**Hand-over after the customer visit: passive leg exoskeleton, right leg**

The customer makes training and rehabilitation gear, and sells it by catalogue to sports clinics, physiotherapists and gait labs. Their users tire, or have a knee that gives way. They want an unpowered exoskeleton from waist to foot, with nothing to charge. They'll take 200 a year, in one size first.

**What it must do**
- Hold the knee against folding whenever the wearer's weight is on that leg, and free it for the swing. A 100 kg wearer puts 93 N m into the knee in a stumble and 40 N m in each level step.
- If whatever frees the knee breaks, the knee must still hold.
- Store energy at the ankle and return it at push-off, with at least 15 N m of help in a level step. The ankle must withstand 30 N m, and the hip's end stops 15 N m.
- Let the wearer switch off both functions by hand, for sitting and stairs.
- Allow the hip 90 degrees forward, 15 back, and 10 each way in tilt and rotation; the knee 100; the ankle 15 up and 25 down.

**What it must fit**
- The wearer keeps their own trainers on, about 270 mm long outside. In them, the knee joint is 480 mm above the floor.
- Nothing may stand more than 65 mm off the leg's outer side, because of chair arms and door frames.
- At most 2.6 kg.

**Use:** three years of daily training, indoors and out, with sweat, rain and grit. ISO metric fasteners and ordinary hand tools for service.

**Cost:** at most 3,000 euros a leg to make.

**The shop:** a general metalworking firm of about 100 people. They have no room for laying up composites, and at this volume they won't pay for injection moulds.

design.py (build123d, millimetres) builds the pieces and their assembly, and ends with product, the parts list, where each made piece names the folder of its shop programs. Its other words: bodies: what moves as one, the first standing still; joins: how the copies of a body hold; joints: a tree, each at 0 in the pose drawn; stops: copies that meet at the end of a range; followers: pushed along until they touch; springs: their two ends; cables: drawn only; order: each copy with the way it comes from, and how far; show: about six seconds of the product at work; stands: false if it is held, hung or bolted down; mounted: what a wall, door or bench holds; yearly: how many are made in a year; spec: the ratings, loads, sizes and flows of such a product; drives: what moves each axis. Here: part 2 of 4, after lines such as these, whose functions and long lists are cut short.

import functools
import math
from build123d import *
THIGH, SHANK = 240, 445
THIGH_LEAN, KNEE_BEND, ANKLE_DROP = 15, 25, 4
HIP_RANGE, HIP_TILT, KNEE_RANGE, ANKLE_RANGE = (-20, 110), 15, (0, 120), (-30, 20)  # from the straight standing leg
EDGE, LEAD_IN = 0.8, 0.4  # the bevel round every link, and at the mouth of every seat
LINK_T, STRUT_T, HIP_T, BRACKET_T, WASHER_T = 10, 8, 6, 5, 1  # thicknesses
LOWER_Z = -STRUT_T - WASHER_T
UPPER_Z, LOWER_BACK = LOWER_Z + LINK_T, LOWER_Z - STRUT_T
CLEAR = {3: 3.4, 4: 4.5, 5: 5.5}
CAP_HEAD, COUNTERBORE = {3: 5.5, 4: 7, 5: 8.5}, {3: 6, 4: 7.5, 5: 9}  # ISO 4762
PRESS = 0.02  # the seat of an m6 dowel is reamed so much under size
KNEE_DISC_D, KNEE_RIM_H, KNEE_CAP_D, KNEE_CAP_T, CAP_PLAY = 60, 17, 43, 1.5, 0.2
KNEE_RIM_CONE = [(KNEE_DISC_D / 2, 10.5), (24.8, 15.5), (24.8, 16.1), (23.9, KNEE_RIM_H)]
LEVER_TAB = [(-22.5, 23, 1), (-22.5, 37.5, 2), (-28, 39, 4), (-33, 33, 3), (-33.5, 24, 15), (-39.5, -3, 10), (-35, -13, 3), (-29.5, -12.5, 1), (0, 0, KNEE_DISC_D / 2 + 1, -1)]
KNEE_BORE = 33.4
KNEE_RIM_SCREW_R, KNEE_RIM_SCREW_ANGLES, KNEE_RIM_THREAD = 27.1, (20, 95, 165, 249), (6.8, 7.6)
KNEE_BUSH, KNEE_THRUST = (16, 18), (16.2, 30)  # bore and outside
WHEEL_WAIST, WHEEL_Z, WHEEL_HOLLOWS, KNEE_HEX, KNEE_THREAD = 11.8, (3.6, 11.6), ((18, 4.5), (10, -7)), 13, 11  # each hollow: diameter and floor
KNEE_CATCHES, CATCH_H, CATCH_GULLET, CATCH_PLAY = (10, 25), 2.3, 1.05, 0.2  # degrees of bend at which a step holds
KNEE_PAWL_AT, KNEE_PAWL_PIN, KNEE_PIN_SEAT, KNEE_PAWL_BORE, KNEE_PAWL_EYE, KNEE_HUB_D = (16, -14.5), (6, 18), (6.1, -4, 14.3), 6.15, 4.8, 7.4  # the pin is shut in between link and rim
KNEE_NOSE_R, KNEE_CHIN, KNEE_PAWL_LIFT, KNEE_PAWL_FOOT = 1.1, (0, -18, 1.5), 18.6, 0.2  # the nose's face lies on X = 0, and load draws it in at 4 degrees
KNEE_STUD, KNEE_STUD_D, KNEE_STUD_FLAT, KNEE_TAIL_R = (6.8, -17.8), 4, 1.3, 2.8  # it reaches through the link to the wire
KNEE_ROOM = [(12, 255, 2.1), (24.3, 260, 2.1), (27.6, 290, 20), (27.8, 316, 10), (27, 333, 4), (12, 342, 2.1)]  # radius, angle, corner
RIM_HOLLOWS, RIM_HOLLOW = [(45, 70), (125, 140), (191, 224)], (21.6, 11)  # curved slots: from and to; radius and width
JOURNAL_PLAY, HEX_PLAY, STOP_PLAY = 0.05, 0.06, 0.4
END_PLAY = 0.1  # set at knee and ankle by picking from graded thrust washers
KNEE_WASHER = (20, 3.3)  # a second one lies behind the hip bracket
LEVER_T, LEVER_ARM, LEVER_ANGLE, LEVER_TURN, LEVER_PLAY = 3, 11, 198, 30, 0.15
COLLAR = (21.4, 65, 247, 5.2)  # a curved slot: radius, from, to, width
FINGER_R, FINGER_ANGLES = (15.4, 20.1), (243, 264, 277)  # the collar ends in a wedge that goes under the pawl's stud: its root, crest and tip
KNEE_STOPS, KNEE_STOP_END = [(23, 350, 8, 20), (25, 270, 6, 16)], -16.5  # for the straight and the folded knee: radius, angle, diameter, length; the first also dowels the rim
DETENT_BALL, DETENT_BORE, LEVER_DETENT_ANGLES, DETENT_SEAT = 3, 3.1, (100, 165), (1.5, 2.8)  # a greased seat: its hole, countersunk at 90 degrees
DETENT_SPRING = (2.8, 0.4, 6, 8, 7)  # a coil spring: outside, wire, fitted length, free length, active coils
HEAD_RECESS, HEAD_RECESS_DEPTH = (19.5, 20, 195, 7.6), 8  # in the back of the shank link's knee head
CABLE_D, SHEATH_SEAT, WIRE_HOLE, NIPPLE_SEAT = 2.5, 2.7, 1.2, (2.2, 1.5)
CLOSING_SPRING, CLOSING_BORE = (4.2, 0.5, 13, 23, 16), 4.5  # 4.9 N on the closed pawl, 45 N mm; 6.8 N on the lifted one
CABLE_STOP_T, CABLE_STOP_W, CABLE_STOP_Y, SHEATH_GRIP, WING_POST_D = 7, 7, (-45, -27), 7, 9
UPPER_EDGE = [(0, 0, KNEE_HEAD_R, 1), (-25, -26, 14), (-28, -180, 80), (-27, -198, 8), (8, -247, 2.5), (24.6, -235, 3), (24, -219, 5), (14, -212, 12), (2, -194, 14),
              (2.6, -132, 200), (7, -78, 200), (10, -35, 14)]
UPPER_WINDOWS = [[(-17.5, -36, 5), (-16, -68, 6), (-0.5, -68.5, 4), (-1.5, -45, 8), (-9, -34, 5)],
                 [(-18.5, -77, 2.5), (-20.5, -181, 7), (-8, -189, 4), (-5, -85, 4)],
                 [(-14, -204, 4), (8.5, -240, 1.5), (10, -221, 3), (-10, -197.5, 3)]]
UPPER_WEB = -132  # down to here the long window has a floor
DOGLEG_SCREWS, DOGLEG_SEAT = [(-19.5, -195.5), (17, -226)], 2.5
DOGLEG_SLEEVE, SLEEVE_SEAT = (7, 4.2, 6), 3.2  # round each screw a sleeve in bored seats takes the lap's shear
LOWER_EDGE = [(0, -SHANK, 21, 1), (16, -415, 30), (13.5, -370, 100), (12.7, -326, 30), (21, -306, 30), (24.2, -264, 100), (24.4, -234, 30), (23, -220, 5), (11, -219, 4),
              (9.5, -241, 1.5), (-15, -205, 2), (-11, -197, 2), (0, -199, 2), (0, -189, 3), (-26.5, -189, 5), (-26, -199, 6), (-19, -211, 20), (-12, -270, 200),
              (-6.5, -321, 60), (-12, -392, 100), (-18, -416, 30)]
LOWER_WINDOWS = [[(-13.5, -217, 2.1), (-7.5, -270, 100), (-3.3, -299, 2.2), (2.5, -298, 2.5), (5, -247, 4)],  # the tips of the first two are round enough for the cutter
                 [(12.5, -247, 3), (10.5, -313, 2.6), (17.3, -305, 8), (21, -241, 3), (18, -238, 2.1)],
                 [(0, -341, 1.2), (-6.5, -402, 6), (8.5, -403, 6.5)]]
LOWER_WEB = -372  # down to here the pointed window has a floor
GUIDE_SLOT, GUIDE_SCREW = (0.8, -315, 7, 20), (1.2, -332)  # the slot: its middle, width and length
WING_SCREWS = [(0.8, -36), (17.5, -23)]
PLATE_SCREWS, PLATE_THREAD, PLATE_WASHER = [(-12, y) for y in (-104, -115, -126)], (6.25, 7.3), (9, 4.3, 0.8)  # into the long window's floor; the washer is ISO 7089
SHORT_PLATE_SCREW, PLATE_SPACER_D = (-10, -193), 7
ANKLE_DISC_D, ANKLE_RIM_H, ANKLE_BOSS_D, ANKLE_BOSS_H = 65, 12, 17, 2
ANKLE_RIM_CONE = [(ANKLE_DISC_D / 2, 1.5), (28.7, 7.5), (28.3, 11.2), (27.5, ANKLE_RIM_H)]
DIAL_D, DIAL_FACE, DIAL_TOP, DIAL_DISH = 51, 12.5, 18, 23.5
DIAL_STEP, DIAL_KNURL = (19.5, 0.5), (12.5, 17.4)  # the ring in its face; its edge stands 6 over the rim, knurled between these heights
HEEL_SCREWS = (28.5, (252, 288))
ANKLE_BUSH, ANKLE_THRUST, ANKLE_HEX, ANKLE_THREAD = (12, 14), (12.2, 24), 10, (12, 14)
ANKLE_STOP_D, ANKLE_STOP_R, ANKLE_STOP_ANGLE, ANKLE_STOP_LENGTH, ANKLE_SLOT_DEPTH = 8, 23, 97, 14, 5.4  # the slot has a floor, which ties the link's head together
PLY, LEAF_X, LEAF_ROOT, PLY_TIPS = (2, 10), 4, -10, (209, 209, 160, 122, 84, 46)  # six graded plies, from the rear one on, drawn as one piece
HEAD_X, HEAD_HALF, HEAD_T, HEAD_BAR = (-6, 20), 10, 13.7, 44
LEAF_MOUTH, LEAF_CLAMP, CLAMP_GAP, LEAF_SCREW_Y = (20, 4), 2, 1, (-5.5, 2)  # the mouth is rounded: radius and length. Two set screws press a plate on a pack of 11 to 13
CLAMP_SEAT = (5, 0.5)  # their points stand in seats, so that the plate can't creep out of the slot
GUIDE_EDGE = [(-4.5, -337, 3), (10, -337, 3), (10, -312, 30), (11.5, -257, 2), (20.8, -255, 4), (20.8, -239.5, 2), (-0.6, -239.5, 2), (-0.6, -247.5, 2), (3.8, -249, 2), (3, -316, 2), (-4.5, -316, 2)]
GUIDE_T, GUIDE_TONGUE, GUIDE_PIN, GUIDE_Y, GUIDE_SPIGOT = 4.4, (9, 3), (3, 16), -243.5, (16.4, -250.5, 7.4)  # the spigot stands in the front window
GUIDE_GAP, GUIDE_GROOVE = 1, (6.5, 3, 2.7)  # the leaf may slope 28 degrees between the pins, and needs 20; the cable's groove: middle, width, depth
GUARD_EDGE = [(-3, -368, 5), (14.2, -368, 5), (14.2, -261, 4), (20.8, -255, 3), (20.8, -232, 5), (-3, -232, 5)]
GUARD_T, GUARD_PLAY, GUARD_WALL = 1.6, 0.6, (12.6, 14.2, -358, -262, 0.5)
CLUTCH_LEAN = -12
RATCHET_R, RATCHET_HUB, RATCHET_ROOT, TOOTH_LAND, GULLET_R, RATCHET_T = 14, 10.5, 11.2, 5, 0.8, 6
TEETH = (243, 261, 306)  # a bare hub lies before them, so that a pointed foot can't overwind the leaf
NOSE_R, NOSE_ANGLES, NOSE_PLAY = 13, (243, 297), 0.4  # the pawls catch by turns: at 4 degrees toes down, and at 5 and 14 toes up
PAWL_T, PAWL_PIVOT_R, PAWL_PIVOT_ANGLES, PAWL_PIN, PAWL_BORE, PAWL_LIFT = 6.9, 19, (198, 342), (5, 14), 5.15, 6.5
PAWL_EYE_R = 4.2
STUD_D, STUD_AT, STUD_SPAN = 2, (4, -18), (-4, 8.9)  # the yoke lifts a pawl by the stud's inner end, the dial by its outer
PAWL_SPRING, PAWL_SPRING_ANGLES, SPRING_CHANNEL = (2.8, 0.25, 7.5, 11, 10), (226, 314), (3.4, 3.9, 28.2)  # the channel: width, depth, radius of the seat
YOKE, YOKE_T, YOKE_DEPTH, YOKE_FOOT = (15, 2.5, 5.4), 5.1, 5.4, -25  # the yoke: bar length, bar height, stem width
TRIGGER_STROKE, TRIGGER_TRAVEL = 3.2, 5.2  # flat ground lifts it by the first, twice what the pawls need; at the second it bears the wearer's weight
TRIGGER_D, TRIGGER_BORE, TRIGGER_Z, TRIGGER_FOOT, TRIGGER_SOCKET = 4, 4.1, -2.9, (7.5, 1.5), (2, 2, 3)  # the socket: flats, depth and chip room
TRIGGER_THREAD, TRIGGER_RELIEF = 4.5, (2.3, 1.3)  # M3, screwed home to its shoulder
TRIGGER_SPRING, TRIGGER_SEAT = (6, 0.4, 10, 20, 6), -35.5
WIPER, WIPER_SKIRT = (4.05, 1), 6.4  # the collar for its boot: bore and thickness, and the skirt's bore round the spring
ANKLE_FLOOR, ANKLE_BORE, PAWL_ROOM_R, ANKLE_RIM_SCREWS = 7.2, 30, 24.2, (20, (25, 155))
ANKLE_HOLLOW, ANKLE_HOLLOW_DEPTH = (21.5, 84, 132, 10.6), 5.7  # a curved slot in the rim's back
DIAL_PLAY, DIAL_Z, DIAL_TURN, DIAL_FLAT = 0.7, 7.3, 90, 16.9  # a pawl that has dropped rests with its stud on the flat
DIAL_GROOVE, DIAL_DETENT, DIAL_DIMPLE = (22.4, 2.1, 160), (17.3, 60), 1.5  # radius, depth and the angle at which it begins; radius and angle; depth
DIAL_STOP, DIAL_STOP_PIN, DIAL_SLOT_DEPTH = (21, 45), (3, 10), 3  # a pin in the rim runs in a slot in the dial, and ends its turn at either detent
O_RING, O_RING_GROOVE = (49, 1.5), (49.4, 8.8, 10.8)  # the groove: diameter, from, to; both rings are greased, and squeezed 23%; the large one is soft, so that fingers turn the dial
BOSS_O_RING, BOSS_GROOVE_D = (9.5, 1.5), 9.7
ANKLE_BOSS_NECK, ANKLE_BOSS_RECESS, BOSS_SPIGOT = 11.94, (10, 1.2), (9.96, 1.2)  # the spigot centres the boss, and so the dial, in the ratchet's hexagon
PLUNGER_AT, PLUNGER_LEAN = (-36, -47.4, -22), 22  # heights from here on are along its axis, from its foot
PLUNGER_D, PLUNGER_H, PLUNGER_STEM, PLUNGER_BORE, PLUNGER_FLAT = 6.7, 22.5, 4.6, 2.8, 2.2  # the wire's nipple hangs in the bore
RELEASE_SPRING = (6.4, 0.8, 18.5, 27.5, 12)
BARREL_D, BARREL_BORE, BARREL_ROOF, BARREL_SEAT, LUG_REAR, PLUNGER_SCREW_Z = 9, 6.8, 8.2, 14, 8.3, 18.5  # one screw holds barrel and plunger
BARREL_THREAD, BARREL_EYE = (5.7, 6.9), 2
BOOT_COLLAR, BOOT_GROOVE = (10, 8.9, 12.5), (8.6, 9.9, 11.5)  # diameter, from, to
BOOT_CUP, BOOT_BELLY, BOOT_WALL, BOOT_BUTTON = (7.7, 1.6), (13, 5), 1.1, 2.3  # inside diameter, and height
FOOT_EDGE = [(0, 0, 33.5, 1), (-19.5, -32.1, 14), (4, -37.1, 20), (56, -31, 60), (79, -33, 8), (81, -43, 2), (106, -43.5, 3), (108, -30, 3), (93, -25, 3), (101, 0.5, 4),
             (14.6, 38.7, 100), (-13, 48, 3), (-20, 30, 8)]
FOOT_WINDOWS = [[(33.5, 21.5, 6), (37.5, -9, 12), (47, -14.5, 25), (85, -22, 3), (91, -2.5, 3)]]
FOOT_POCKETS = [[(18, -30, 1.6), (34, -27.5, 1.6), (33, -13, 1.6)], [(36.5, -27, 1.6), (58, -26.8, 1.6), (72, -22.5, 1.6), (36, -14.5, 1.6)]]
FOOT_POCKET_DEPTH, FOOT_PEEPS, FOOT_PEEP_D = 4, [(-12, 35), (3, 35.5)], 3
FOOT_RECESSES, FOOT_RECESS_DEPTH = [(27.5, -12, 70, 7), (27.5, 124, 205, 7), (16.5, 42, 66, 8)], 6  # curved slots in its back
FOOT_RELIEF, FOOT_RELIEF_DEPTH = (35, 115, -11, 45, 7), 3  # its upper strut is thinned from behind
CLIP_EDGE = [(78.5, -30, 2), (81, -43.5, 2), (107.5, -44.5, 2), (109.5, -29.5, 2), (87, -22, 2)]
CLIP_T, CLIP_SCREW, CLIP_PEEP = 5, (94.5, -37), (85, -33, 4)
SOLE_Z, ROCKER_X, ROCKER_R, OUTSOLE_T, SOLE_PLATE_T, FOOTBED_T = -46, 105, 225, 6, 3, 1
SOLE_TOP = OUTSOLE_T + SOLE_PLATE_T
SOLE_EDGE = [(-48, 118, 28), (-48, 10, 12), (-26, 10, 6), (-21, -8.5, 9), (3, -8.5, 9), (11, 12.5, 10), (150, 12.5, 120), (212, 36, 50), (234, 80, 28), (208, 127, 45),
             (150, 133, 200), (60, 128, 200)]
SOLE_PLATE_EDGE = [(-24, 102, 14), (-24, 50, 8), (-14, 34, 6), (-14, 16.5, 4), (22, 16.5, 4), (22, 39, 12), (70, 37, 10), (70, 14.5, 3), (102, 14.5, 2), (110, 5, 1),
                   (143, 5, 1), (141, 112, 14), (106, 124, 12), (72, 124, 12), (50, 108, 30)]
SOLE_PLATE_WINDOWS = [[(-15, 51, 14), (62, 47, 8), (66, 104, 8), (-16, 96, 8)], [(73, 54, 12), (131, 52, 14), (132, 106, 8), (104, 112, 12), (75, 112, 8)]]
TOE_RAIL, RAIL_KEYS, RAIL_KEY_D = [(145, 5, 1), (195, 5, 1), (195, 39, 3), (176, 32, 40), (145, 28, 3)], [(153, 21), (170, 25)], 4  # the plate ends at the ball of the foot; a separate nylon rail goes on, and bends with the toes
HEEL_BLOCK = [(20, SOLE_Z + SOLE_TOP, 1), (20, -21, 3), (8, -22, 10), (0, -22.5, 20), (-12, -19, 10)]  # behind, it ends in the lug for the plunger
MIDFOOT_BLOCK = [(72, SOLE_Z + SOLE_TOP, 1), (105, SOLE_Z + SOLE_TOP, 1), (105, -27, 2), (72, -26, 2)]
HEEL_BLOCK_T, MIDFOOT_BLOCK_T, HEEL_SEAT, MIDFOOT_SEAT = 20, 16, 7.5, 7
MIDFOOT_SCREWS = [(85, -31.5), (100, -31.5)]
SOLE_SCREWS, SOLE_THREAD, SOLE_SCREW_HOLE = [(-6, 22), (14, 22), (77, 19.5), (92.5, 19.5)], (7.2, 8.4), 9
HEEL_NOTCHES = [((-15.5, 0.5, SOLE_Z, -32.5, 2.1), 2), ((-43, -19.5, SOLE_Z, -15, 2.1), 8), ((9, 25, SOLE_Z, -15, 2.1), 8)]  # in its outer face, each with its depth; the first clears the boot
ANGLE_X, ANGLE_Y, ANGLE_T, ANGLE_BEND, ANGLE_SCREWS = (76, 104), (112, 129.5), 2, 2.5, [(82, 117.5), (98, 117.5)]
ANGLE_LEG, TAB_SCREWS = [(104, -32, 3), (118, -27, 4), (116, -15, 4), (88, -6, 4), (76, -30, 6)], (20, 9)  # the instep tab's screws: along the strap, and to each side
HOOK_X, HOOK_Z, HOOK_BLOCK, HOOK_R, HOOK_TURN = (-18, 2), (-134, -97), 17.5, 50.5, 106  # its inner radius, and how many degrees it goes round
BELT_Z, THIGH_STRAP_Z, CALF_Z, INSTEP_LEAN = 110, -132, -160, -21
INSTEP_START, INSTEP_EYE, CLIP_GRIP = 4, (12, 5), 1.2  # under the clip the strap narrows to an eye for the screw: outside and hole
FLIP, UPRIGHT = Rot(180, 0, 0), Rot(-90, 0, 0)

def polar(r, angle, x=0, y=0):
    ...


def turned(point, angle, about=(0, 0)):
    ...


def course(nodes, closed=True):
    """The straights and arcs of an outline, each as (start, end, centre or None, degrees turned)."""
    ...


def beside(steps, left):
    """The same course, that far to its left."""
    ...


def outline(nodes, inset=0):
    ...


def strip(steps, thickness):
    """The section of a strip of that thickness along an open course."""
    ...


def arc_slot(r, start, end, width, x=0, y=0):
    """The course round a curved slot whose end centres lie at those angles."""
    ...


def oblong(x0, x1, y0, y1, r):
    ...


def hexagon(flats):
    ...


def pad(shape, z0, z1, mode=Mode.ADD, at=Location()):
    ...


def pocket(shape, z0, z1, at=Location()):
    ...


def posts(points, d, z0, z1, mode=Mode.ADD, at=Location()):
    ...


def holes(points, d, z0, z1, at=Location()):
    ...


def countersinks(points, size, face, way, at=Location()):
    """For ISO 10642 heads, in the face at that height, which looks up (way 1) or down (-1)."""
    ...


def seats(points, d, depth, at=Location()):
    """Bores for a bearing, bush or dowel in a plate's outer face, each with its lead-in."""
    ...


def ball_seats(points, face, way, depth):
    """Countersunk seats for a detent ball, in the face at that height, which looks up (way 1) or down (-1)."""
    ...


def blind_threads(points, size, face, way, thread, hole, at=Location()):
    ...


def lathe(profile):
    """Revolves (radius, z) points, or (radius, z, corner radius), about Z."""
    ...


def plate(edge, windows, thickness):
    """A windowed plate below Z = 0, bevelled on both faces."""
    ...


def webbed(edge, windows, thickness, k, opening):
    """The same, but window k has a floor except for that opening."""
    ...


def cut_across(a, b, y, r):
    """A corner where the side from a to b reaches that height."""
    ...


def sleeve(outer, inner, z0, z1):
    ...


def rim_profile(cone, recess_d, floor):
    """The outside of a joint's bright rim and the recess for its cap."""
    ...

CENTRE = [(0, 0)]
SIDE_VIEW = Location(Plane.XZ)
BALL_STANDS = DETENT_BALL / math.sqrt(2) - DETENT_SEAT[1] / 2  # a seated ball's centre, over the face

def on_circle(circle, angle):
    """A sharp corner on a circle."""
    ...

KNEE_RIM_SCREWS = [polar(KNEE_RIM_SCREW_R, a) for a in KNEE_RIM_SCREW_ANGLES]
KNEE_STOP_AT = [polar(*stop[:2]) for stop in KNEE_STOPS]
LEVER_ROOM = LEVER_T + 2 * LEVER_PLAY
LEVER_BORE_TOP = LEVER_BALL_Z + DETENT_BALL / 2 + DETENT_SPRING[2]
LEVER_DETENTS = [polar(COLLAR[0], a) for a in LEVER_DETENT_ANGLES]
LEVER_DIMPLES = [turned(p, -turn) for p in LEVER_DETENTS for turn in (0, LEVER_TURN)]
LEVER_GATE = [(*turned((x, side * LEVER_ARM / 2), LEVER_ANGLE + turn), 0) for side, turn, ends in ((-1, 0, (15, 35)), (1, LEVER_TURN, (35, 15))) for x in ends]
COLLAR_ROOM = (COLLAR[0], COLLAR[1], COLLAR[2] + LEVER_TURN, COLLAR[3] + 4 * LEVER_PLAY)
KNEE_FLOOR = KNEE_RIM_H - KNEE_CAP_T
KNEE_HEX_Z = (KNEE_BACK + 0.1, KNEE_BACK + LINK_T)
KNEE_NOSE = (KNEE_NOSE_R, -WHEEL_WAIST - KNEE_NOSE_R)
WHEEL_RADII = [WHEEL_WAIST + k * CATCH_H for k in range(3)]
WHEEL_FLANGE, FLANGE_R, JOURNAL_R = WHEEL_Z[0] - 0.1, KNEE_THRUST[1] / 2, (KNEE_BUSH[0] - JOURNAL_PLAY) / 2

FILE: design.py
KNEE_AXLE_PROFILE = [(0, KNEE_HEX_Z[0]), (JOURNAL_R - 1.2, KNEE_HEX_Z[0]), (JOURNAL_R - 0.4, KNEE_HEX_Z[0] + 0.8), (JOURNAL_R - 0.4, KNEE_HEX_Z[1]), (JOURNAL_R, KNEE_HEX_Z[1]),
                     (JOURNAL_R, WASHER_T + END_PLAY), (FLANGE_R, WASHER_T + END_PLAY), (FLANGE_R, WHEEL_Z[0]), (WHEEL_RADII[2], WHEEL_Z[0]), (WHEEL_RADII[2], WHEEL_Z[1]),
                     (WHEEL_HOLLOWS[0][0] / 2, WHEEL_Z[1]), (WHEEL_HOLLOWS[0][0] / 2, WHEEL_HOLLOWS[0][1], 1), (WHEEL_HOLLOWS[1][0] / 2, WHEEL_HOLLOWS[0][1]),
                     (WHEEL_HOLLOWS[1][0] / 2, WHEEL_HOLLOWS[1][1]), (0, WHEEL_HOLLOWS[1][1])]


def lifted(point, lift=KNEE_PAWL_LIFT):
    return turned(point, lift, KNEE_PAWL_AT)


def lift_on(r):
    """How far the pawl is lifted when its nose lies on that radius of the wheel."""
    arm, post = math.dist(KNEE_NOSE, KNEE_PAWL_AT), math.hypot(*KNEE_PAWL_AT)
    opening = [math.acos((arm**2 + post**2 - reach**2) / (2 * arm * post)) for reach in (math.hypot(*KNEE_NOSE), r + KNEE_NOSE_R)]
    return math.degrees(opening[1] - opening[0])


def catch(k):
    """The tip and the gullet of a step, which copy the pawl's nose as it lies there."""
    tip, gullet = (turned(lifted(p, lift_on(WHEEL_RADII[k])), -KNEE_CATCHES[k] - CATCH_PLAY) for p in ((0, -WHEEL_RADII[1]), (CATCH_GULLET, -WHEEL_WAIST - CATCH_GULLET)))
    return [on_circle((0, 0, WHEEL_RADII[k + 1]), math.degrees(math.atan2(tip[1], tip[0]))), (*gullet, CATCH_GULLET - 0.01, -1), (0, 0, WHEEL_RADII[k], 1)]


HUB_END = 270 - KNEE_RANGE[1] - 2
WHEEL_EDGE = [on_circle((0, 0, WHEEL_RADII[2]), HUB_END), (0, 0, WHEEL_RADII[2], 1), *catch(1), *catch(0)]


def hex_end(flats, z0, z1):
    """Mills a shaft end to a hexagon."""
    pocket(Face(Wire.make_circle(flats)) - outline(hexagon(flats)), z0, z1)


def make_knee_axle():
    with BuildPart() as axle:
        lathe(KNEE_AXLE_PROFILE)
        hex_end(KNEE_HEX - HEX_PLAY, *KNEE_HEX_Z)
        pocket(Face(Wire.make_circle(WHEEL_RADII[2] + 1)) - outline(WHEEL_EDGE), WHEEL_FLANGE, WHEEL_Z[1])
        blind_threads(CENTRE, 5, KNEE_HEX_Z[0], -1, KNEE_THREAD, WHEEL_Z[1] - KNEE_HEX_Z[0])
    return axle.part


KNEE_WASHER_PROFILE = [(CLEAR[5] / 2, 0), (KNEE_WASHER[0] / 2, 0), (KNEE_WASHER[0] / 2, 1.3), (KNEE_WASHER[0] / 2 - 2, KNEE_WASHER[1]), (CLEAR[5] / 2, KNEE_WASHER[1])]


def make_knee_washer():
    with BuildPart() as washer:
        lathe(KNEE_WASHER_PROFILE)
        countersinks(CENTRE, 5, KNEE_WASHER[1], 1)
    return washer.part


# The pawl is drawn lifted, where its throat clears the wheel's highest step
WIRE_X, STUD_Y = lifted(KNEE_STUD)
WIRE_Z, SPRING_Y = -LINK_T - CABLE_STOP_T / 2, STUD_Y - KNEE_STUD_FLAT
KNEE_STUD_Z = (WIRE_Z - 2.5, -LINK_T - 0.5)
KNEE_PAWL_EDGE = [(*lifted(KNEE_NOSE), KNEE_NOSE_R, 1), (*lifted(KNEE_CHIN[:2]), KNEE_CHIN[2]), (WIRE_X, STUD_Y, KNEE_TAIL_R, 1), (*KNEE_PAWL_AT, KNEE_PAWL_EYE, 1),
                  (0, 0, math.hypot(*lifted(KNEE_NOSE)) - KNEE_NOSE_R - 0.01, -1)]
STUD_ARM, STUD_ANGLE = math.dist(KNEE_STUD, KNEE_PAWL_AT), math.degrees(math.atan2(KNEE_STUD[1] - KNEE_PAWL_AT[1], KNEE_STUD[0] - KNEE_PAWL_AT[0]))
STUD_SLOT = arc_slot(STUD_ARM, STUD_ANGLE - 2, STUD_ANGLE + KNEE_PAWL_LIFT - math.degrees((STOP_PLAY / 2 - 0.02) / STUD_ARM), KNEE_STUD_D + STOP_PLAY, *KNEE_PAWL_AT)
STUD_FLAT = oblong(WIRE_X - KNEE_STUD_D, WIRE_X + KNEE_STUD_D, SPRING_Y - KNEE_STUD_D, SPRING_Y, 0)
WIRE = Pos(WIRE_X, 0, WIRE_Z) * UPRIGHT  # its Z is the height on the shank


def make_knee_pawl():
    """A strut from its pin to the wheel. The wire's ball end sits in the stud, and the closing spring on the stud's flat."""
    with BuildPart() as lever:
        pad(KNEE_PAWL_EDGE, *WHEEL_Z)
        posts([KNEE_PAWL_AT], KNEE_HUB_D, KNEE_PAWL_FOOT, WHEEL_Z[0])
        posts([(WIRE_X, STUD_Y)], KNEE_STUD_D, KNEE_STUD_Z[0], WHEEL_Z[0])
        pocket(STUD_FLAT, *KNEE_STUD_Z)
        holes([KNEE_PAWL_AT], KNEE_PAWL_BORE, 0, WHEEL_Z[1])
        holes(CENTRE, WIRE_HOLE, SPRING_Y, STUD_Y + KNEE_STUD_D, WIRE)
        holes(CENTRE, NIPPLE_SEAT[0], STUD_Y + KNEE_STUD_D / 2 - NIPPLE_SEAT[1], STUD_Y + KNEE_STUD_D, WIRE)
    return lever.part


CABLE_STOP_EDGE = [(*WING_SCREWS[0], WING_POST_D / 2, 1), (WIRE_X - CABLE_STOP_W / 2, -41, 2.1), (WIRE_X - CABLE_STOP_W / 2, CABLE_STOP_Y[0], 1), (WIRE_X + CABLE_STOP_W / 2, CABLE_STOP_Y[0], 1),
                   (WIRE_X + CABLE_STOP_W / 2, -34, 6), (*WING_SCREWS[1], WING_POST_D / 2, 1), (WIRE_X + CABLE_STOP_W / 2 + 0.5, CABLE_STOP_Y[1], 2.1), (WIRE_X - CABLE_STOP_W / 2, CABLE_STOP_Y[1], 1)]
CLOSING_SEAT = SPRING_Y - CLOSING_SPRING[2]


def make_cable_stop():
    """It seats the closing spring and the cable's sheath, and lies under the knee wing's posts."""
    with BuildPart() as stop:
        pad(CABLE_STOP_EDGE, -LINK_T - CABLE_STOP_T, -LINK_T)
        holes(WING_SCREWS, CLEAR[3], -LINK_T - CABLE_STOP_T, -LINK_T)
        holes(CENTRE, CLOSING_BORE, CLOSING_SEAT, CABLE_STOP_Y[1] + 1, WIRE)
        holes(CENTRE, WIRE_HOLE, *CABLE_STOP_Y, WIRE)
        holes(CENTRE, SHEATH_SEAT, CABLE_STOP_Y[0], CABLE_STOP_Y[0] + SHEATH_GRIP, WIRE)
    return stop.part


FINGER = [(*polar(COLLAR[0], FINGER_ANGLES[0] - 8), 0), (0, 0, FINGER_R[1], 1), (*polar(FINGER_R[1] + 0.05, FINGER_ANGLES[1]), 2), (*polar(FINGER_R[0] + 0.62, FINGER_ANGLES[2]), 0.6, 1),
          (0, 0, FINGER_R[0], -1), (*polar(FINGER_R[0] + 0.1, FINGER_ANGLES[0] + 4), 1)]


def make_knee_lever():
    """An open collar in a groove of the rim, with a finger tab behind the disc."""
    with BuildPart() as lever:
        pad(arc_slot(*COLLAR), LEVER_PLAY, LEVER_PLAY + LEVER_T)
        pad(FINGER, LEVER_PLAY, LEVER_PLAY + LEVER_T)
        pad(oblong(COLLAR[0], 35, -LEVER_ARM / 2, LEVER_ARM / 2, 0), LEVER_PLAY, LEVER_PLAY + LEVER_T, at=Rot(0, 0, LEVER_ANGLE))
        pad(LEVER_TAB, LEVER_PLAY, LEVER_PLAY + LEVER_T, at=Rot(0, 0, KNEE_BEND))
        ball_seats(LEVER_DIMPLES, LEVER_PLAY + LEVER_T, 1, LEVER_T)
    return lever.part


KNEE_RIM_PROFILE = [(KNEE_BORE / 2, 0), *rim_profile(KNEE_RIM_CONE, KNEE_CAP_D + CAP_PLAY, KNEE_FLOOR), (KNEE_BORE / 2, KNEE_FLOOR)]
KNEE_ROOM_ROOF, KNEE_DOWEL_TOP = WHEEL_Z[1] + 0.2, KNEE_STOP_END + KNEE_STOPS[0][3] + 0.5
KNEE_ROOMS = [[(*polar(r, a), corner) for r, a, corner in KNEE_ROOM], *[arc_slot(RIM_HOLLOW[0], *ends, RIM_HOLLOW[1]) for ends in RIM_HOLLOWS]]
FINGER_ROOM = arc_slot(sum(FINGER_R) / 2, FINGER_ANGLES[0] - 8, FINGER_ANGLES[1], FINGER_R[1] - FINGER_R[0] + 2)


def make_knee_rim():
    with BuildPart() as rim:
        lathe(KNEE_RIM_PROFILE)
        for way in (arc_slot(*COLLAR_ROOM), LEVER_GATE, FINGER_ROOM):
            pocket(way, 0, LEVER_ROOM)
        for room in KNEE_ROOMS:
            pocket(room, 0, KNEE_ROOM_ROOF)
        holes([KNEE_PAWL_AT], KNEE_PIN_SEAT[0], 0, KNEE_PIN_SEAT[2])
        holes(KNEE_STOP_AT[:1], KNEE_STOPS[0][2] + JOURNAL_PLAY, 0, KNEE_DOWEL_TOP)
        holes(LEVER_DETENTS, DETENT_BORE, 0, LEVER_BORE_TOP)
        blind_threads(KNEE_RIM_SCREWS, 3, 0, -1, *KNEE_RIM_THREAD)
    return rim.part


KNEE_CAP_PROFILE = [(0, 0), (KNEE_CAP_D / 2 - 0.2, 0), (KNEE_CAP_D / 2, 0.2), (KNEE_CAP_D / 2, KNEE_CAP_T - 0.2), (KNEE_CAP_D / 2 - 0.2, KNEE_CAP_T), (0, KNEE_CAP_T)]


def make_knee_cap():
    with BuildPart() as cap:
        lathe(KNEE_CAP_PROFILE)
    return cap.part


# ======== Shank

ANKLE_STOP = polar(ANKLE_STOP_R, ANKLE_STOP_ANGLE)
ANKLE_SLOT = (ANKLE_STOP_R, ANKLE_STOP_ANGLE + ANKLE_RANGE[0] + 0.5, ANKLE_STOP_ANGLE + ANKLE_RANGE[1] - 0.5, ANKLE_STOP_D + STOP_PLAY, 0, -SHANK)
GUIDE_WINDOW = oblong(GUIDE_SLOT[0] - GUIDE_SLOT[2] / 2, GUIDE_SLOT[0] + GUIDE_SLOT[2] / 2, GUIDE_SLOT[1] - GUIDE_SLOT[3] / 2, GUIDE_SLOT[1] + GUIDE_SLOT[3] / 2, 3.2)
TONGUE_EDGE = oblong(GUIDE_WINDOW[0][0] + 0.2, GUIDE_WINDOW[1][0] - 0.2, GUIDE_WINDOW[0][1] + 0.2, GUIDE_WINDOW[0][1] + GUIDE_TONGUE[0] - 0.5, 3)
GUIDE_PINS = [(LEAF_X - GUIDE_PIN[0] / 2, GUIDE_Y), (LEAF_X + 2 * PLY[0] + GUIDE_GAP + GUIDE_PIN[0] / 2, GUIDE_Y)]
CABLE_GROOVE = oblong(GUIDE_GROOVE[0] - GUIDE_GROOVE[1] / 2, GUIDE_GROOVE[0] + GUIDE_GROOVE[1] / 2, GUIDE_EDGE[0][1] - 3, GUIDE_Y + 7, 1.3)
UPPER_OPENING = [cut_across(*UPPER_WINDOWS[1][:2], UPPER_WEB, 6), *UPPER_WINDOWS[1][1:3], cut_across(*UPPER_WINDOWS[1][2:], UPPER_WEB, 6)]
LOWER_OPENING = [cut_across(*LOWER_WINDOWS[2][:2], LOWER_WEB, 3.5), *LOWER_WINDOWS[2][1:], cut_across(*LOWER_WINDOWS[2][::2], LOWER_WEB, 3.5)]


def make_upper_shank_link():
    with BuildPart() as link:
        add(webbed(UPPER_EDGE, UPPER_WINDOWS, LINK_T, 1, UPPER_OPENING))
        seats(CENTRE, KNEE_BUSH[1], LINK_T)
        for place, stop in zip(KNEE_STOP_AT, KNEE_STOPS):
            seats([place], stop[2] - PRESS, LINK_T)
        holes([KNEE_PAWL_AT], KNEE_PIN_SEAT[0], 0, KNEE_PIN_SEAT[1])
        pocket(STUD_SLOT, -LINK_T, 0)
        holes(KNEE_RIM_SCREWS, CLEAR[3], 0, -LINK_T)
        countersinks(KNEE_RIM_SCREWS, 3, -LINK_T, -1)
        holes(DOGLEG_SCREWS, CLEAR[4], 0, -LINK_T)
        holes(DOGLEG_SCREWS, COUNTERBORE[4], 0, -DOGLEG_SEAT)
        holes(DOGLEG_SCREWS, DOGLEG_SLEEVE[0], -LINK_T, SLEEVE_SEAT - LINK_T)
        holes(WING_SCREWS, 3, 0, -LINK_T)
        blind_threads(PLATE_SCREWS, 4, -LINK_T, -1, *PLATE_THREAD)
        pocket(arc_slot(*HEAD_RECESS), -LINK_T, HEAD_RECESS_DEPTH - LINK_T)
    return link.part

def make_lower_shank_link():
    with BuildPart() as link:
        add(webbed(LOWER_EDGE, LOWER_WINDOWS + [GUIDE_WINDOW], STRUT_T, 2, LOWER_OPENING))
        seats([(0, -SHANK)], ANKLE_BUSH[1], STRUT_T)
        pocket(arc_slot(*ANKLE_SLOT), -ANKLE_SLOT_DEPTH, 0)
        holes(DOGLEG_SCREWS, 4, 0, -STRUT_T)
        holes(DOGLEG_SCREWS, DOGLEG_SLEEVE[0], 0, -DOGLEG_SLEEVE[2] / 2)
        holes([SHORT_PLATE_SCREW], 3, 0, -STRUT_T)
        holes([GUIDE_SCREW], CLEAR[3], 0, -STRUT_T)
    return link.part


DOGLEG_SLEEVE_PROFILE = sleeve(DOGLEG_SLEEVE[0] - PRESS, DOGLEG_SLEEVE[1], 0, DOGLEG_SLEEVE[2])


def make_dogleg_sleeve():
    with BuildPart() as dowel_sleeve:
        lathe(DOGLEG_SLEEVE_PROFILE)
    return dowel_sleeve.part


def make_leaf_guide():
    with BuildPart() as guide:
        pad(GUIDE_EDGE, -GUIDE_T, 0)
        pad(TONGUE_EDGE, 0, GUIDE_TONGUE[1])
        posts([GUIDE_SPIGOT[:2]], GUIDE_SPIGOT[2], 0, GUIDE_TONGUE[1])
        pocket(CABLE_GROOVE, -GUIDE_GROOVE[2], 0)
        holes([GUIDE_SCREW, GUIDE_SPIGOT[:2]], 3, GUIDE_TONGUE[1], -GUIDE_T)
        holes(GUIDE_PINS, GUIDE_PIN[0] - PRESS, 0, -GUIDE_T)
    return guide.part


GUARD_Z = -WASHER_T - HEAD_T - GUARD_PLAY


def make_leaf_guard():
    """Its wall stands on the link's back, its post on the guide, and the pins' ends lie in its sockets."""
    with BuildPart() as guard:
        pad(GUARD_EDGE, GUARD_Z - GUARD_T, GUARD_Z)
        fillet(guard.faces().sort_by(Axis.Z)[0].edges(), GUARD_T / 2)
        pad(oblong(*GUARD_WALL), GUARD_Z, 0)
        posts([GUIDE_SPIGOT[:2]], GUIDE_SPIGOT[2], GUARD_Z, -GUIDE_T)
        holes([GUIDE_SPIGOT[:2]], CLEAR[3], GUARD_Z - GUARD_T, 0)
        countersinks([GUIDE_SPIGOT[:2]], 3, GUARD_Z - GUARD_T, -1)
        holes(GUIDE_PINS, GUIDE_PIN[0] + 0.3, GUARD_Z, -GUIDE_PIN[1] - 0.1)
    return guard.part


SHIN_PLATE_Z0 = LOWER_Z - HOOK_BLOCK  # the shin plate's outer face
PLATE_SPACER_H = LOWER_BACK - SHIN_PLATE_Z0
PLATE_SPACER_PROFILE = sleeve(PLATE_SPACER_D, CLEAR[3], 0, PLATE_SPACER_H)


def make_plate_spacer():
    with BuildPart() as spacer:
        lathe(PLATE_SPACER_PROFILE)
    return spacer.part


# ======== Ankle

HEAD_TOP = LOWER_BACK - WASHER_T
HEAD_BACK = HEAD_TOP - HEAD_T
RATCHET_Z = WASHER_T + END_PLAY
ANKLE_HEX_Z = (RATCHET_Z, RATCHET_Z + RATCHET_T - BOSS_SPIGOT[1] - 0.2)
HEAD_EDGE = oblong(*HEAD_X, -HEAD_HALF, HEAD_HALF, 2)
LEAF_FRONT, CLAMP_X = LEAF_X + len(PLY_TIPS) * PLY[0], LEAF_X - LEAF_CLAMP
MOUTH_TURN = math.degrees(math.asin(LEAF_MOUTH[1] / LEAF_MOUTH[0])) + 3
MOUTH_CORNER = HEAD_HALF - LEAF_MOUTH[1] + LEAF_MOUTH[0] * math.tan(math.radians(MOUTH_TURN / 2))
MOUTH_END = polar(7, 90 - MOUTH_TURN, LEAF_FRONT, MOUTH_CORNER)
LEAF_SLOT = [(CLAMP_X - CLAMP_GAP, -HEAD_HALF - 4, 0), (LEAF_FRONT, -HEAD_HALF - 4, 0), (LEAF_FRONT, MOUTH_CORNER, LEAF_MOUTH[0]), (*MOUTH_END, 0), (CLAMP_X - CLAMP_GAP, MOUTH_END[1], 0)]
ANKLE_AXLE_PROFILE = [(0, HEAD_BACK), (HEAD_BAR / 2, HEAD_BACK), (HEAD_BAR / 2, HEAD_TOP), ((ANKLE_BUSH[0] - JOURNAL_PLAY) / 2, HEAD_TOP), ((ANKLE_BUSH[0] - JOURNAL_PLAY) / 2, ANKLE_HEX_Z[1] - 0.6),
                      (ANKLE_BUSH[0] / 2 - 0.6, ANKLE_HEX_Z[1]), (0, ANKLE_HEX_Z[1])]
LEAF_FLOOR = HEAD_BACK + PLY[1]
LEAF_MIDDLE = HEAD_BACK + PLY[1] / 2
LEAF_SCREWS = [Pos(CLAMP_X + CLAMP_SEAT[1], y, LEAF_MIDDLE) * Rot(0, -90, 0) for y in LEAF_SCREW_Y]
CLAMP_EDGE = oblong(-PLY[1] / 2, PLY[1] / 2, -HEAD_HALF, HEAD_HALF - LEAF_MOUTH[1], 1)
CLAMP_SEATS = [(0, y) for y in LEAF_SCREW_Y]


def make_ankle_axle():
    with BuildPart() as axle:
        lathe(ANKLE_AXLE_PROFILE)
        pad(HEAD_EDGE, HEAD_BACK, ANKLE_HEX_Z[1], Mode.INTERSECT)
        hex_end(ANKLE_HEX - HEX_PLAY, *ANKLE_HEX_Z)
        blind_threads(CENTRE, 5, ANKLE_HEX_Z[1], 1, *ANKLE_THREAD)
        pocket(LEAF_SLOT, HEAD_BACK, LEAF_FLOOR)
        for at in LEAF_SCREWS:
            holes(CENTRE, 5, 0, CLAMP_X + CLAMP_SEAT[1] - HEAD_X[0], at)
    return axle.part


def make_leaf_spring():
    with BuildPart() as leaf:
        for k, tip in enumerate(PLY_TIPS):
            pad(oblong(LEAF_X + k * PLY[0], LEAF_X + (k + 1) * PLY[0], LEAF_ROOT, tip, 0), HEAD_BACK, LEAF_FLOOR)
    return leaf.part


def make_leaf_clamp():
    with BuildPart() as clamp:
        pad(CLAMP_EDGE, 0, LEAF_CLAMP)
        holes(CLAMP_SEATS, CLAMP_SEAT[0], 0, CLAMP_SEAT[1])
    return clamp.part


def tooth(angle):
    return [(*polar(RATCHET_ROOT, angle), GULLET_R), (*polar(RATCHET_R, angle), 0), (*polar(RATCHET_R, angle + TOOTH_LAND), 0)]


RATCHET_EDGE = [(0, 0, RATCHET_HUB, 1), *[node for angle in TEETH for node in tooth(angle)]]
RATCHET_CLOCK = ANKLE_DROP - CLUTCH_LEAN


def make_ratchet():
    with BuildPart() as wheel:
        pad(RATCHET_EDGE, 0, RATCHET_T)
        pocket(hexagon(ANKLE_HEX), 0, RATCHET_T, Rot(0, 0, RATCHET_CLOCK))
    return wheel.part


PAWL_PIVOTS = [polar(PAWL_PIVOT_R, a) for a in PAWL_PIVOT_ANGLES]
STUDS = [(-STUD_AT[0], STUD_AT[1]), STUD_AT]
PAWL_FACES = [a - NOSE_PLAY for a in NOSE_ANGLES]
PAWL_EDGES = [[(*PAWL_PIVOTS[0], PAWL_EYE_R, 1), (*STUDS[0], 2.5, 1), (*polar(15.5, PAWL_FACES[0]), 1.1), (*polar(NOSE_R, PAWL_FACES[0]), 0), (*polar(NOSE_R, PAWL_FACES[0] - 4), 0), (*polar(15, PAWL_FACES[0] - 12), 2), (*polar(15.2, 216), 4)],
              [(*STUDS[1], 2.5, 1), (*PAWL_PIVOTS[1], PAWL_EYE_R, 1), (*polar(15.8, 318), 4), (*polar(15.5, PAWL_FACES[1]), 1.1), (*polar(NOSE_R, PAWL_FACES[1]), 0), (*polar(NOSE_R, PAWL_FACES[1] - 4), 0), (*polar(15.6, PAWL_FACES[1] - 13), 1.5)]]
LIFTED_STUD = turned(STUDS[1], PAWL_LIFT, PAWL_PIVOTS[1])


def pawl(k):
    with BuildPart() as lever:
        pad(PAWL_EDGES[k], 0, PAWL_T)
        holes([PAWL_PIVOTS[k]], PAWL_BORE, 0, PAWL_T)
        posts([STUDS[k]], STUD_D, *STUD_SPAN)
    return lever.part


def make_push_pawl():
    return pawl(0)


def make_hook_pawl():
    return pawl(1)


YOKE_UNDER = LIFTED_STUD[1] + STUD_D / 2
YOKE_HALF = [(YOKE[2] / 2, YOKE_FOOT, 0.5), (YOKE[2] / 2, YOKE_UNDER, 1), (YOKE[0] / 2, YOKE_UNDER, 0.5), (YOKE[0] / 2, YOKE_UNDER + YOKE[1], 1.2)]
YOKE_EDGE = YOKE_HALF + [(-x, y, r) for x, y, r in YOKE_HALF[::-1]]
YOKE_POCKET = oblong(-YOKE[0] / 2 - 0.2, YOKE[0] / 2 + 0.2, YOKE_FOOT, YOKE_UNDER + YOKE[1] + TRIGGER_TRAVEL, 1.3)
YOKE_THREAD = (TRIGGER_THREAD + 1, TRIGGER_THREAD + 2)
FROM_BELOW = Rot(90, 0, 0)  # its Z points down the limb, and its Y outward


def make_trigger_yoke():
    with BuildPart() as yoke:
        pad(YOKE_EDGE, -YOKE_T / 2, YOKE_T / 2)
        blind_threads([(0, TRIGGER_Z + YOKE_DEPTH / 2)], 3, -YOKE_FOOT, 1, *YOKE_THREAD, at=FROM_BELOW)
    return yoke.part


TRIGGER_Y = TRIGGER_SEAT - WIPER[1] - TRIGGER_SPRING[2]
TRIGGER_SHOULDER = YOKE_FOOT - TRIGGER_Y
TRIGGER_LENGTH = TRIGGER_SHOULDER + TRIGGER_THREAD
TRIGGER_PROFILE = [(0, -TRIGGER_FOOT[1]), (TRIGGER_FOOT[0] / 2, -TRIGGER_FOOT[1], 0.8), (TRIGGER_FOOT[0] / 2, 0), (TRIGGER_D / 2, 0, 0.4), (TRIGGER_D / 2, TRIGGER_SHOULDER), (1.5, TRIGGER_SHOULDER),
                   (1.5, TRIGGER_LENGTH - 0.4), (1.1, TRIGGER_LENGTH), (0, TRIGGER_LENGTH)]


def make_heel_trigger():
    with BuildPart() as trigger:
        lathe(TRIGGER_PROFILE)
        pocket(Face(Wire.make_circle(TRIGGER_D)) - Face(Wire.make_circle(TRIGGER_RELIEF[0] / 2)), TRIGGER_SHOULDER, TRIGGER_SHOULDER + TRIGGER_RELIEF[1])
        pocket(hexagon(TRIGGER_SOCKET[0]), -TRIGGER_FOOT[1], TRIGGER_SOCKET[1] - TRIGGER_FOOT[1])
        holes(CENTRE, TRIGGER_SOCKET[0], -TRIGGER_FOOT[1], TRIGGER_SOCKET[2] - TRIGGER_FOOT[1])
    return trigger.part


def collar(top):
    """The outside of a boot's collar, from below up to that height."""
    (d, low, _), (groove, start, end) = BOOT_COLLAR, BOOT_GROOVE
    return [(d / 2 - 0.3, low), (d / 2, low + 0.3), (d / 2, start), (groove / 2, start), (groove / 2, end), (d / 2 + 0.5, end), (d / 2 + 0.5, top)]


WIPER_PROFILE = [(WIPER_SKIRT / 2, BOOT_COLLAR[1]), *collar(BOOT_COLLAR[2]), (WIPER[0] / 2, BOOT_COLLAR[2]), (WIPER[0] / 2, BOOT_COLLAR[2] - WIPER[1]), (WIPER_SKIRT / 2, BOOT_COLLAR[2] - WIPER[1])]


def make_trigger_wiper():
    with BuildPart() as wiper:
        lathe(WIPER_PROFILE)
    return wiper.part


BOOT_TOP, BOOT_NECK = BOOT_GROOVE[2], BOOT_COLLAR[0] / 2
BOOT_INSIDE = [(0, 0), (BOOT_CUP[0] / 2, 0), (BOOT_CUP[0] / 2, BOOT_CUP[1], 1), (BOOT_BELLY[0] / 2, BOOT_BELLY[1], 1), (BOOT_NECK, BOOT_COLLAR[1] - 0.8, 1), (BOOT_NECK, BOOT_GROOVE[1]),
               (BOOT_GROOVE[0] / 2, BOOT_GROOVE[1]), (BOOT_GROOVE[0] / 2, BOOT_TOP)]
BOOT_OUTSIDE = [(0, -BOOT_BUTTON), (BOOT_CUP[0] / 2 + BOOT_WALL, -BOOT_BUTTON, 2.5), (BOOT_CUP[0] / 2 + BOOT_WALL, BOOT_CUP[1] - 0.4, 1), (BOOT_BELLY[0] / 2 + 1.2 * BOOT_WALL, BOOT_BELLY[1], 2),
                (BOOT_NECK + BOOT_WALL, BOOT_COLLAR[1] - 0.5, 1), (BOOT_NECK + BOOT_WALL, BOOT_TOP)]


def make_trigger_boot():
    with BuildPart() as boot:
        lathe(BOOT_OUTSIDE + BOOT_INSIDE[::-1])
    return boot.part


BARREL_CEILING = PLUNGER_H + RELEASE_SPRING[2]
PLUNGER_TOP, BARREL_TOP = BARREL_CEILING - TRIGGER_TRAVEL, BARREL_CEILING + BARREL_ROOF
PLUNGER_BORE_TOP = PLUNGER_TOP - 4
PLUNGER_PROFILE = [(PLUNGER_BORE / 2, 0), (PLUNGER_D / 2, 0, 0.8), (PLUNGER_D / 2, PLUNGER_H), (PLUNGER_STEM / 2, PLUNGER_H), (PLUNGER_STEM / 2, PLUNGER_TOP), (WIRE_HOLE / 2, PLUNGER_TOP),
                   (WIRE_HOLE / 2, PLUNGER_BORE_TOP), (PLUNGER_BORE / 2, PLUNGER_BORE_TOP)]
PLUNGER_WAY = (PLUNGER_SCREW_Z - 2 - TRIGGER_TRAVEL, PLUNGER_SCREW_Z + 1.5)
BARREL_PROFILE = [(BARREL_BORE / 2, BOOT_COLLAR[1]), *collar(BARREL_SEAT), ((BARREL_D - JOURNAL_PLAY) / 2, BARREL_SEAT), ((BARREL_D - JOURNAL_PLAY) / 2, BARREL_TOP), (BARREL_EYE / 2, BARREL_TOP),
                  (BARREL_EYE / 2, BARREL_CEILING), (BARREL_BORE / 2, BARREL_CEILING)]
PLUNGER_SCREW = Pos(-LUG_REAR, 0, PLUNGER_SCREW_Z) * Rot(0, -90, 0)


def make_heel_plunger():
    """The screw's tip runs along its flat and keeps it in; its stem meets the barrel's roof."""
    with BuildPart() as plunger:
        lathe(PLUNGER_PROFILE)
        pocket(oblong(-PLUNGER_D, PLUNGER_D, PLUNGER_FLAT, PLUNGER_D, 0), *PLUNGER_WAY)
    return plunger.part


def make_plunger_barrel():
    with BuildPart() as barrel:
        lathe(BARREL_PROFILE)
        blind_threads(CENTRE, 5, BARREL_TOP, 1, *BARREL_THREAD)
        holes(CENTRE, DETENT_BORE, 0, -LUG_REAR, PLUNGER_SCREW)
    return barrel.part


RIM_SCREWS = [polar(ANKLE_RIM_SCREWS[0], a) for a in ANKLE_RIM_SCREWS[1]]
BLOCK_SCREWS = [polar(HEEL_SCREWS[0], a) for a in HEEL_SCREWS[1]]
PAWL_ROOM = [(-PAWL_ROOM_R, 4, 3), (0, 0, PAWL_ROOM_R, 1), (PAWL_ROOM_R, 4, 3)]
SPRING_CHANNELS = [[(*turned(p, a), 1.1) for p in oblong(20, SPRING_CHANNEL[2] + 0.35, -SPRING_CHANNEL[0] / 2, SPRING_CHANNEL[0] / 2, 0)] for a in PAWL_SPRING_ANGLES]
DIAL_BALL_Z = DIAL_Z - BALL_STANDS
DIAL_SPRING_Z = DIAL_BALL_Z - DETENT_BALL / 2 - DETENT_SPRING[2]
ANKLE_RIM_PROFILE = [(ANKLE_BORE / 2, 0), *rim_profile(ANKLE_RIM_CONE, DIAL_D + DIAL_PLAY, ANKLE_FLOOR), (ANKLE_BORE / 2, ANKLE_FLOOR)]


def make_ankle_rim():
    with BuildPart() as rim:
        lathe(ANKLE_RIM_PROFILE)
        pocket(PAWL_ROOM, 0, ANKLE_FLOOR)
        pocket(arc_slot(*ANKLE_HOLLOW), 0, ANKLE_HOLLOW_DEPTH)
        for channel in SPRING_CHANNELS:
            pocket(channel, 0, SPRING_CHANNEL[1])
        holes(RIM_SCREWS + BLOCK_SCREWS, 3, 0, ANKLE_RIM_H)
        holes([polar(*DIAL_DETENT)], DETENT_BORE, 0, ANKLE_FLOOR)
        seats(CENTRE, DIAL_STOP_PIN[0] - PRESS, ANKLE_FLOOR, Pos(*polar(*DIAL_STOP)) * FLIP)
    return rim.part


CAM_R = math.hypot(*LIFTED_STUD) - STUD_D / 2 - 0.05
FLAT_START, FLAT_END = (270 + way * math.degrees(math.acos(DIAL_FLAT / CAM_R)) for way in (-1, 1))
CAM_EDGE = [(polar(CAM_R, FLAT_END), polar(CAM_R, FLAT_START), None, 0), (polar(CAM_R, FLAT_START), polar(CAM_R, DIAL_GROOVE[2]), (0, 0), DIAL_GROOVE[2] - FLAT_START)]
CAM_SLOT = arc_slot((DIAL_GROOVE[0] + CAM_R) / 2, DIAL_GROOVE[2], FLAT_END, DIAL_GROOVE[0] - CAM_R)
CAM_GROOVE = CAM_SLOT[:2] + CAM_EDGE + CAM_SLOT[3:]  # the cam is its inner wall
DIAL_SLOT_SHORT = math.degrees(STOP_PLAY / 2 / DIAL_STOP[0])
DIAL_SLOT = arc_slot(DIAL_STOP[0], DIAL_STOP[1] - DIAL_TURN + DIAL_SLOT_SHORT, DIAL_STOP[1] - DIAL_SLOT_SHORT, DIAL_STOP_PIN[0] + STOP_PLAY)
DIAL_DIMPLES = [polar(DIAL_DETENT[0], DIAL_DETENT[1] - turn) for turn in (0, DIAL_TURN)]
DIAL_PROFILE = [(ANKLE_BUSH[0] / 2, DIAL_Z), (DIAL_D / 2 - 0.3, DIAL_Z), (DIAL_D / 2, DIAL_Z + 0.3), (DIAL_D / 2, O_RING_GROOVE[1]), (O_RING_GROOVE[0] / 2, O_RING_GROOVE[1]), (O_RING_GROOVE[0] / 2, O_RING_GROOVE[2]),
                (DIAL_D / 2, O_RING_GROOVE[2]), (DIAL_D / 2, DIAL_TOP - 0.6), (DIAL_D / 2 - 0.6, DIAL_TOP), (DIAL_DISH + 0.4, DIAL_TOP), (DIAL_DISH, DIAL_TOP - 0.4),
                (DIAL_DISH, DIAL_FACE + DIAL_STEP[1], 1), (sum(DIAL_STEP), DIAL_FACE + DIAL_STEP[1]), (DIAL_STEP[0], DIAL_FACE),
                (ANKLE_BUSH[0] / 2 + LEAD_IN, DIAL_FACE), (ANKLE_BUSH[0] / 2, DIAL_FACE - LEAD_IN)]


def make_ankle_dial():
    """The black cap, turned by its knurled edge. On the cam's flat the pawls are free to catch; a quarter turn on, its round holds them out."""
    with BuildPart() as dial:
        lathe(DIAL_PROFILE)
        pocket(CAM_GROOVE, DIAL_Z, DIAL_Z + DIAL_GROOVE[1])
        pocket(DIAL_SLOT, DIAL_Z, DIAL_Z + DIAL_SLOT_DEPTH)
        ball_seats(DIAL_DIMPLES, DIAL_Z, -1, DIAL_DIMPLE)
    return dial.part


BOSS_Z, BOSS_TOP = RATCHET_Z + RATCHET_T, DIAL_FACE + END_PLAY + ANKLE_BOSS_H
BOSS_FOOT = BOSS_Z - BOSS_SPIGOT[1]
ANKLE_BOSS_PROFILE = [(CLEAR[5] / 2, BOSS_FOOT), (BOSS_SPIGOT[0] / 2 - 0.2, BOSS_FOOT), (BOSS_SPIGOT[0] / 2, BOSS_FOOT + 0.2), (BOSS_SPIGOT[0] / 2, BOSS_Z), (ANKLE_BOSS_NECK / 2 - 0.2, BOSS_Z), (ANKLE_BOSS_NECK / 2, BOSS_Z + 0.2),
                      (ANKLE_BOSS_NECK / 2, O_RING_GROOVE[1]), (BOSS_GROOVE_D / 2, O_RING_GROOVE[1]), (BOSS_GROOVE_D / 2, O_RING_GROOVE[2]), (ANKLE_BOSS_NECK / 2, O_RING_GROOVE[2]),
                      (ANKLE_BOSS_NECK / 2, DIAL_FACE + END_PLAY), (ANKLE_BOSS_D / 2, DIAL_FACE + END_PLAY), (ANKLE_BOSS_D / 2, BOSS_TOP, 1.5),
                      (ANKLE_BOSS_RECESS[0] / 2, BOSS_TOP), (ANKLE_BOSS_RECESS[0] / 2, BOSS_TOP - ANKLE_BOSS_RECESS[1]), (CLEAR[5] / 2, BOSS_TOP - ANKLE_BOSS_RECESS[1])]


def make_ankle_boss():
    with BuildPart() as boss:
        lathe(ANKLE_BOSS_PROFILE)
    return boss.part


# ======== Foot

CLUTCH = Rot(0, 0, CLUTCH_LEAN)
HEEL_BLOCK_SCREWS = [turned(p, CLUTCH_LEAN) for p in BLOCK_SCREWS]
BLOCK_Z = -STRUT_T
REBATE_HALF = [(INSTEP_EYE[0] / 2 + 0.3, -15, 0), (INSTEP_EYE[0] / 2 + 0.3, INSTEP_START - 0.2, 1.5), (25, INSTEP_START - 0.2, 0), (25, 20, 0)]
CLIP_REBATE = [(*turned((CLIP_SCREW[0] + x, CLIP_SCREW[1] + y), INSTEP_LEAN, CLIP_SCREW), r) for x, y, r in REBATE_HALF + [(-x, y, r) for x, y, r in REBATE_HALF[::-1]]]


def make_foot_bracket():
    with BuildPart() as bracket:
        add(plate(FOOT_EDGE, FOOT_WINDOWS, STRUT_T))
        for recess in FOOT_POCKETS:
            pocket(recess, -FOOT_POCKET_DEPTH, 0)
        for recess in FOOT_RECESSES:
            pocket(arc_slot(*recess), -STRUT_T, FOOT_RECESS_DEPTH - STRUT_T)
        pocket(oblong(*FOOT_RELIEF), -STRUT_T, FOOT_RELIEF_DEPTH - STRUT_T)
        seats(CENTRE, ANKLE_BUSH[1], STRUT_T)
        seats([ANKLE_STOP], ANKLE_STOP_D - PRESS, STRUT_T)
        holes(FOOT_PEEPS, FOOT_PEEP_D, 0, -STRUT_T)
        holes(MIDFOOT_SCREWS, 3, 0, -STRUT_T)
        holes([CLIP_SCREW], 5, 0, -STRUT_T)
        seats(PAWL_PIVOTS, PAWL_PIN[0] - PRESS, STRUT_T, CLUTCH)
        holes(RIM_SCREWS + BLOCK_SCREWS, CLEAR[3], 0, -STRUT_T, CLUTCH)
        countersinks(RIM_SCREWS, 3, -STRUT_T, -1, CLUTCH)
        holes([polar(*DIAL_DETENT)], DETENT_BORE, 0, DIAL_SPRING_Z, CLUTCH)
        pocket(YOKE_POCKET, -YOKE_DEPTH, 0, CLUTCH)
        holes([(0, TRIGGER_Z)], TRIGGER_BORE, -YOKE_FOOT - 1, 40, CLUTCH * FROM_BELOW)
    return bracket.part


def block(edge, thickness, screws, seat, sole_screws):
    """Joins the bracket to the sole plate; Z = 0 lies on the bracket's back."""
    with BuildPart() as joiner:
        pad(edge, -thickness, 0)
        holes(screws, CLEAR[3], 0, -thickness)
        holes(screws, COUNTERBORE[3], -seat, -thickness)
        blind_threads([(x, -y - BLOCK_Z) for x, y in sole_screws], 4, -SOLE_Z - SOLE_TOP, 1, *SOLE_THREAD, at=FROM_BELOW)
    return joiner.part


def on_plunger(ahead, height):
    """A place in the side view, so far ahead of the plunger's axis and so high along it."""
    return turned((PLUNGER_AT[0] + ahead, PLUNGER_AT[1] + height), -PLUNGER_LEAN, PLUNGER_AT[:2])


PLUNGER_AXIS = Pos(*PLUNGER_AT) * Rot(0, 0, -PLUNGER_LEAN) * UPRIGHT
LUG_AXIS = Pos(0, 0, -BLOCK_Z) * PLUNGER_AXIS
LUG_TOE = on_plunger((on_plunger(0, BARREL_SEAT)[1] - SOLE_Z - SOLE_TOP) / math.sin(math.radians(PLUNGER_LEAN)), BARREL_SEAT)
HEEL_BLOCK_EDGE = HEEL_BLOCK + [(*on_plunger(-LUG_REAR, 2 * PLUNGER_SCREW_Z - BARREL_SEAT + 0.5), 1.5), (*on_plunger(-LUG_REAR, BARREL_SEAT), 1), (*LUG_TOE, 0)]


def make_heel_block():
    with BuildPart() as joiner:
        add(block(HEEL_BLOCK_EDGE, HEEL_BLOCK_T, HEEL_BLOCK_SCREWS, HEEL_SEAT, SOLE_SCREWS[:2]))
        for notch, depth in HEEL_NOTCHES:
            pocket(oblong(*notch), -depth, 0)
        holes(CENTRE, BARREL_D, BARREL_SEAT, BARREL_TOP, LUG_AXIS)
        holes(CENTRE, 3, 0, -LUG_REAR, LUG_AXIS * PLUNGER_SCREW)
    return joiner.part


def make_midfoot_block():
    return block(MIDFOOT_BLOCK, MIDFOOT_BLOCK_T, MIDFOOT_SCREWS, MIDFOOT_SEAT, SOLE_SCREWS[2:])


def make_midfoot_clip():
    with BuildPart() as clip:
        pad(CLIP_EDGE, 0, CLIP_T)
        chamfer(clip.faces().sort_by(Axis.Z)[-1].edges(), EDGE)
        pocket(CLIP_REBATE, 0, CLIP_GRIP)
        holes([CLIP_SCREW], CLEAR[5], 0, CLIP_T)
        holes([CLIP_PEEP[:2]], CLIP_PEEP[2], 0, CLIP_T)
    return clip.part


def rocker(low, high):
    """The layer of the sole between two heights above its underside."""
    line = [(-70, SOLE_Z, 0), (ROCKER_X, SOLE_Z + ROCKER_R, ROCKER_R, 1), (*turned((ROCKER_X + 5, SOLE_Z), 40, (ROCKER_X, SOLE_Z + ROCKER_R)), 0)]
    return Solid.extrude(SIDE_VIEW * Pos(0, 0, 20) * strip(beside(course(line, False), (low + high) / 2), high - low), (0, 170, 0))


@functools.cache
def sole_plate_plan():
    return (outline(SOLE_PLATE_EDGE) & outline(SOLE_EDGE)).face()

def sole_plate(screw_holes):
    with BuildPart() as stiffener:
        pad(sole_plate_plan(), SOLE_Z, 20)
        add(rocker(OUTSOLE_T, SOLE_TOP), mode=Mode.INTERSECT)
        for window in SOLE_PLATE_WINDOWS:
            pocket(window, SOLE_Z, 20)
        if screw_holes:
            holes(SOLE_SCREWS, CLEAR[4], SOLE_Z, 0)
            holes(ANGLE_SCREWS, 3, SOLE_Z, 0)
    return stiffener.part


def make_sole_plate():
    return sole_plate(True)


def make_toe_rail():
    with BuildPart() as rail:
        pad((outline(TOE_RAIL) & outline(SOLE_EDGE)).face(), SOLE_Z, 20)
        add(rocker(OUTSOLE_T, SOLE_TOP), mode=Mode.INTERSECT)
        holes(RAIL_KEYS, RAIL_KEY_D, SOLE_Z, 20)
    return rail.part


ANGLE_Z = SOLE_Z + OUTSOLE_T - ANGLE_T
TAB_SCREW_AT = [turned((CLIP_SCREW[0] + side * TAB_SCREWS[1], CLIP_SCREW[1] + TAB_SCREWS[0]), INSTEP_LEAN, CLIP_SCREW) for side in (-1, 1)]
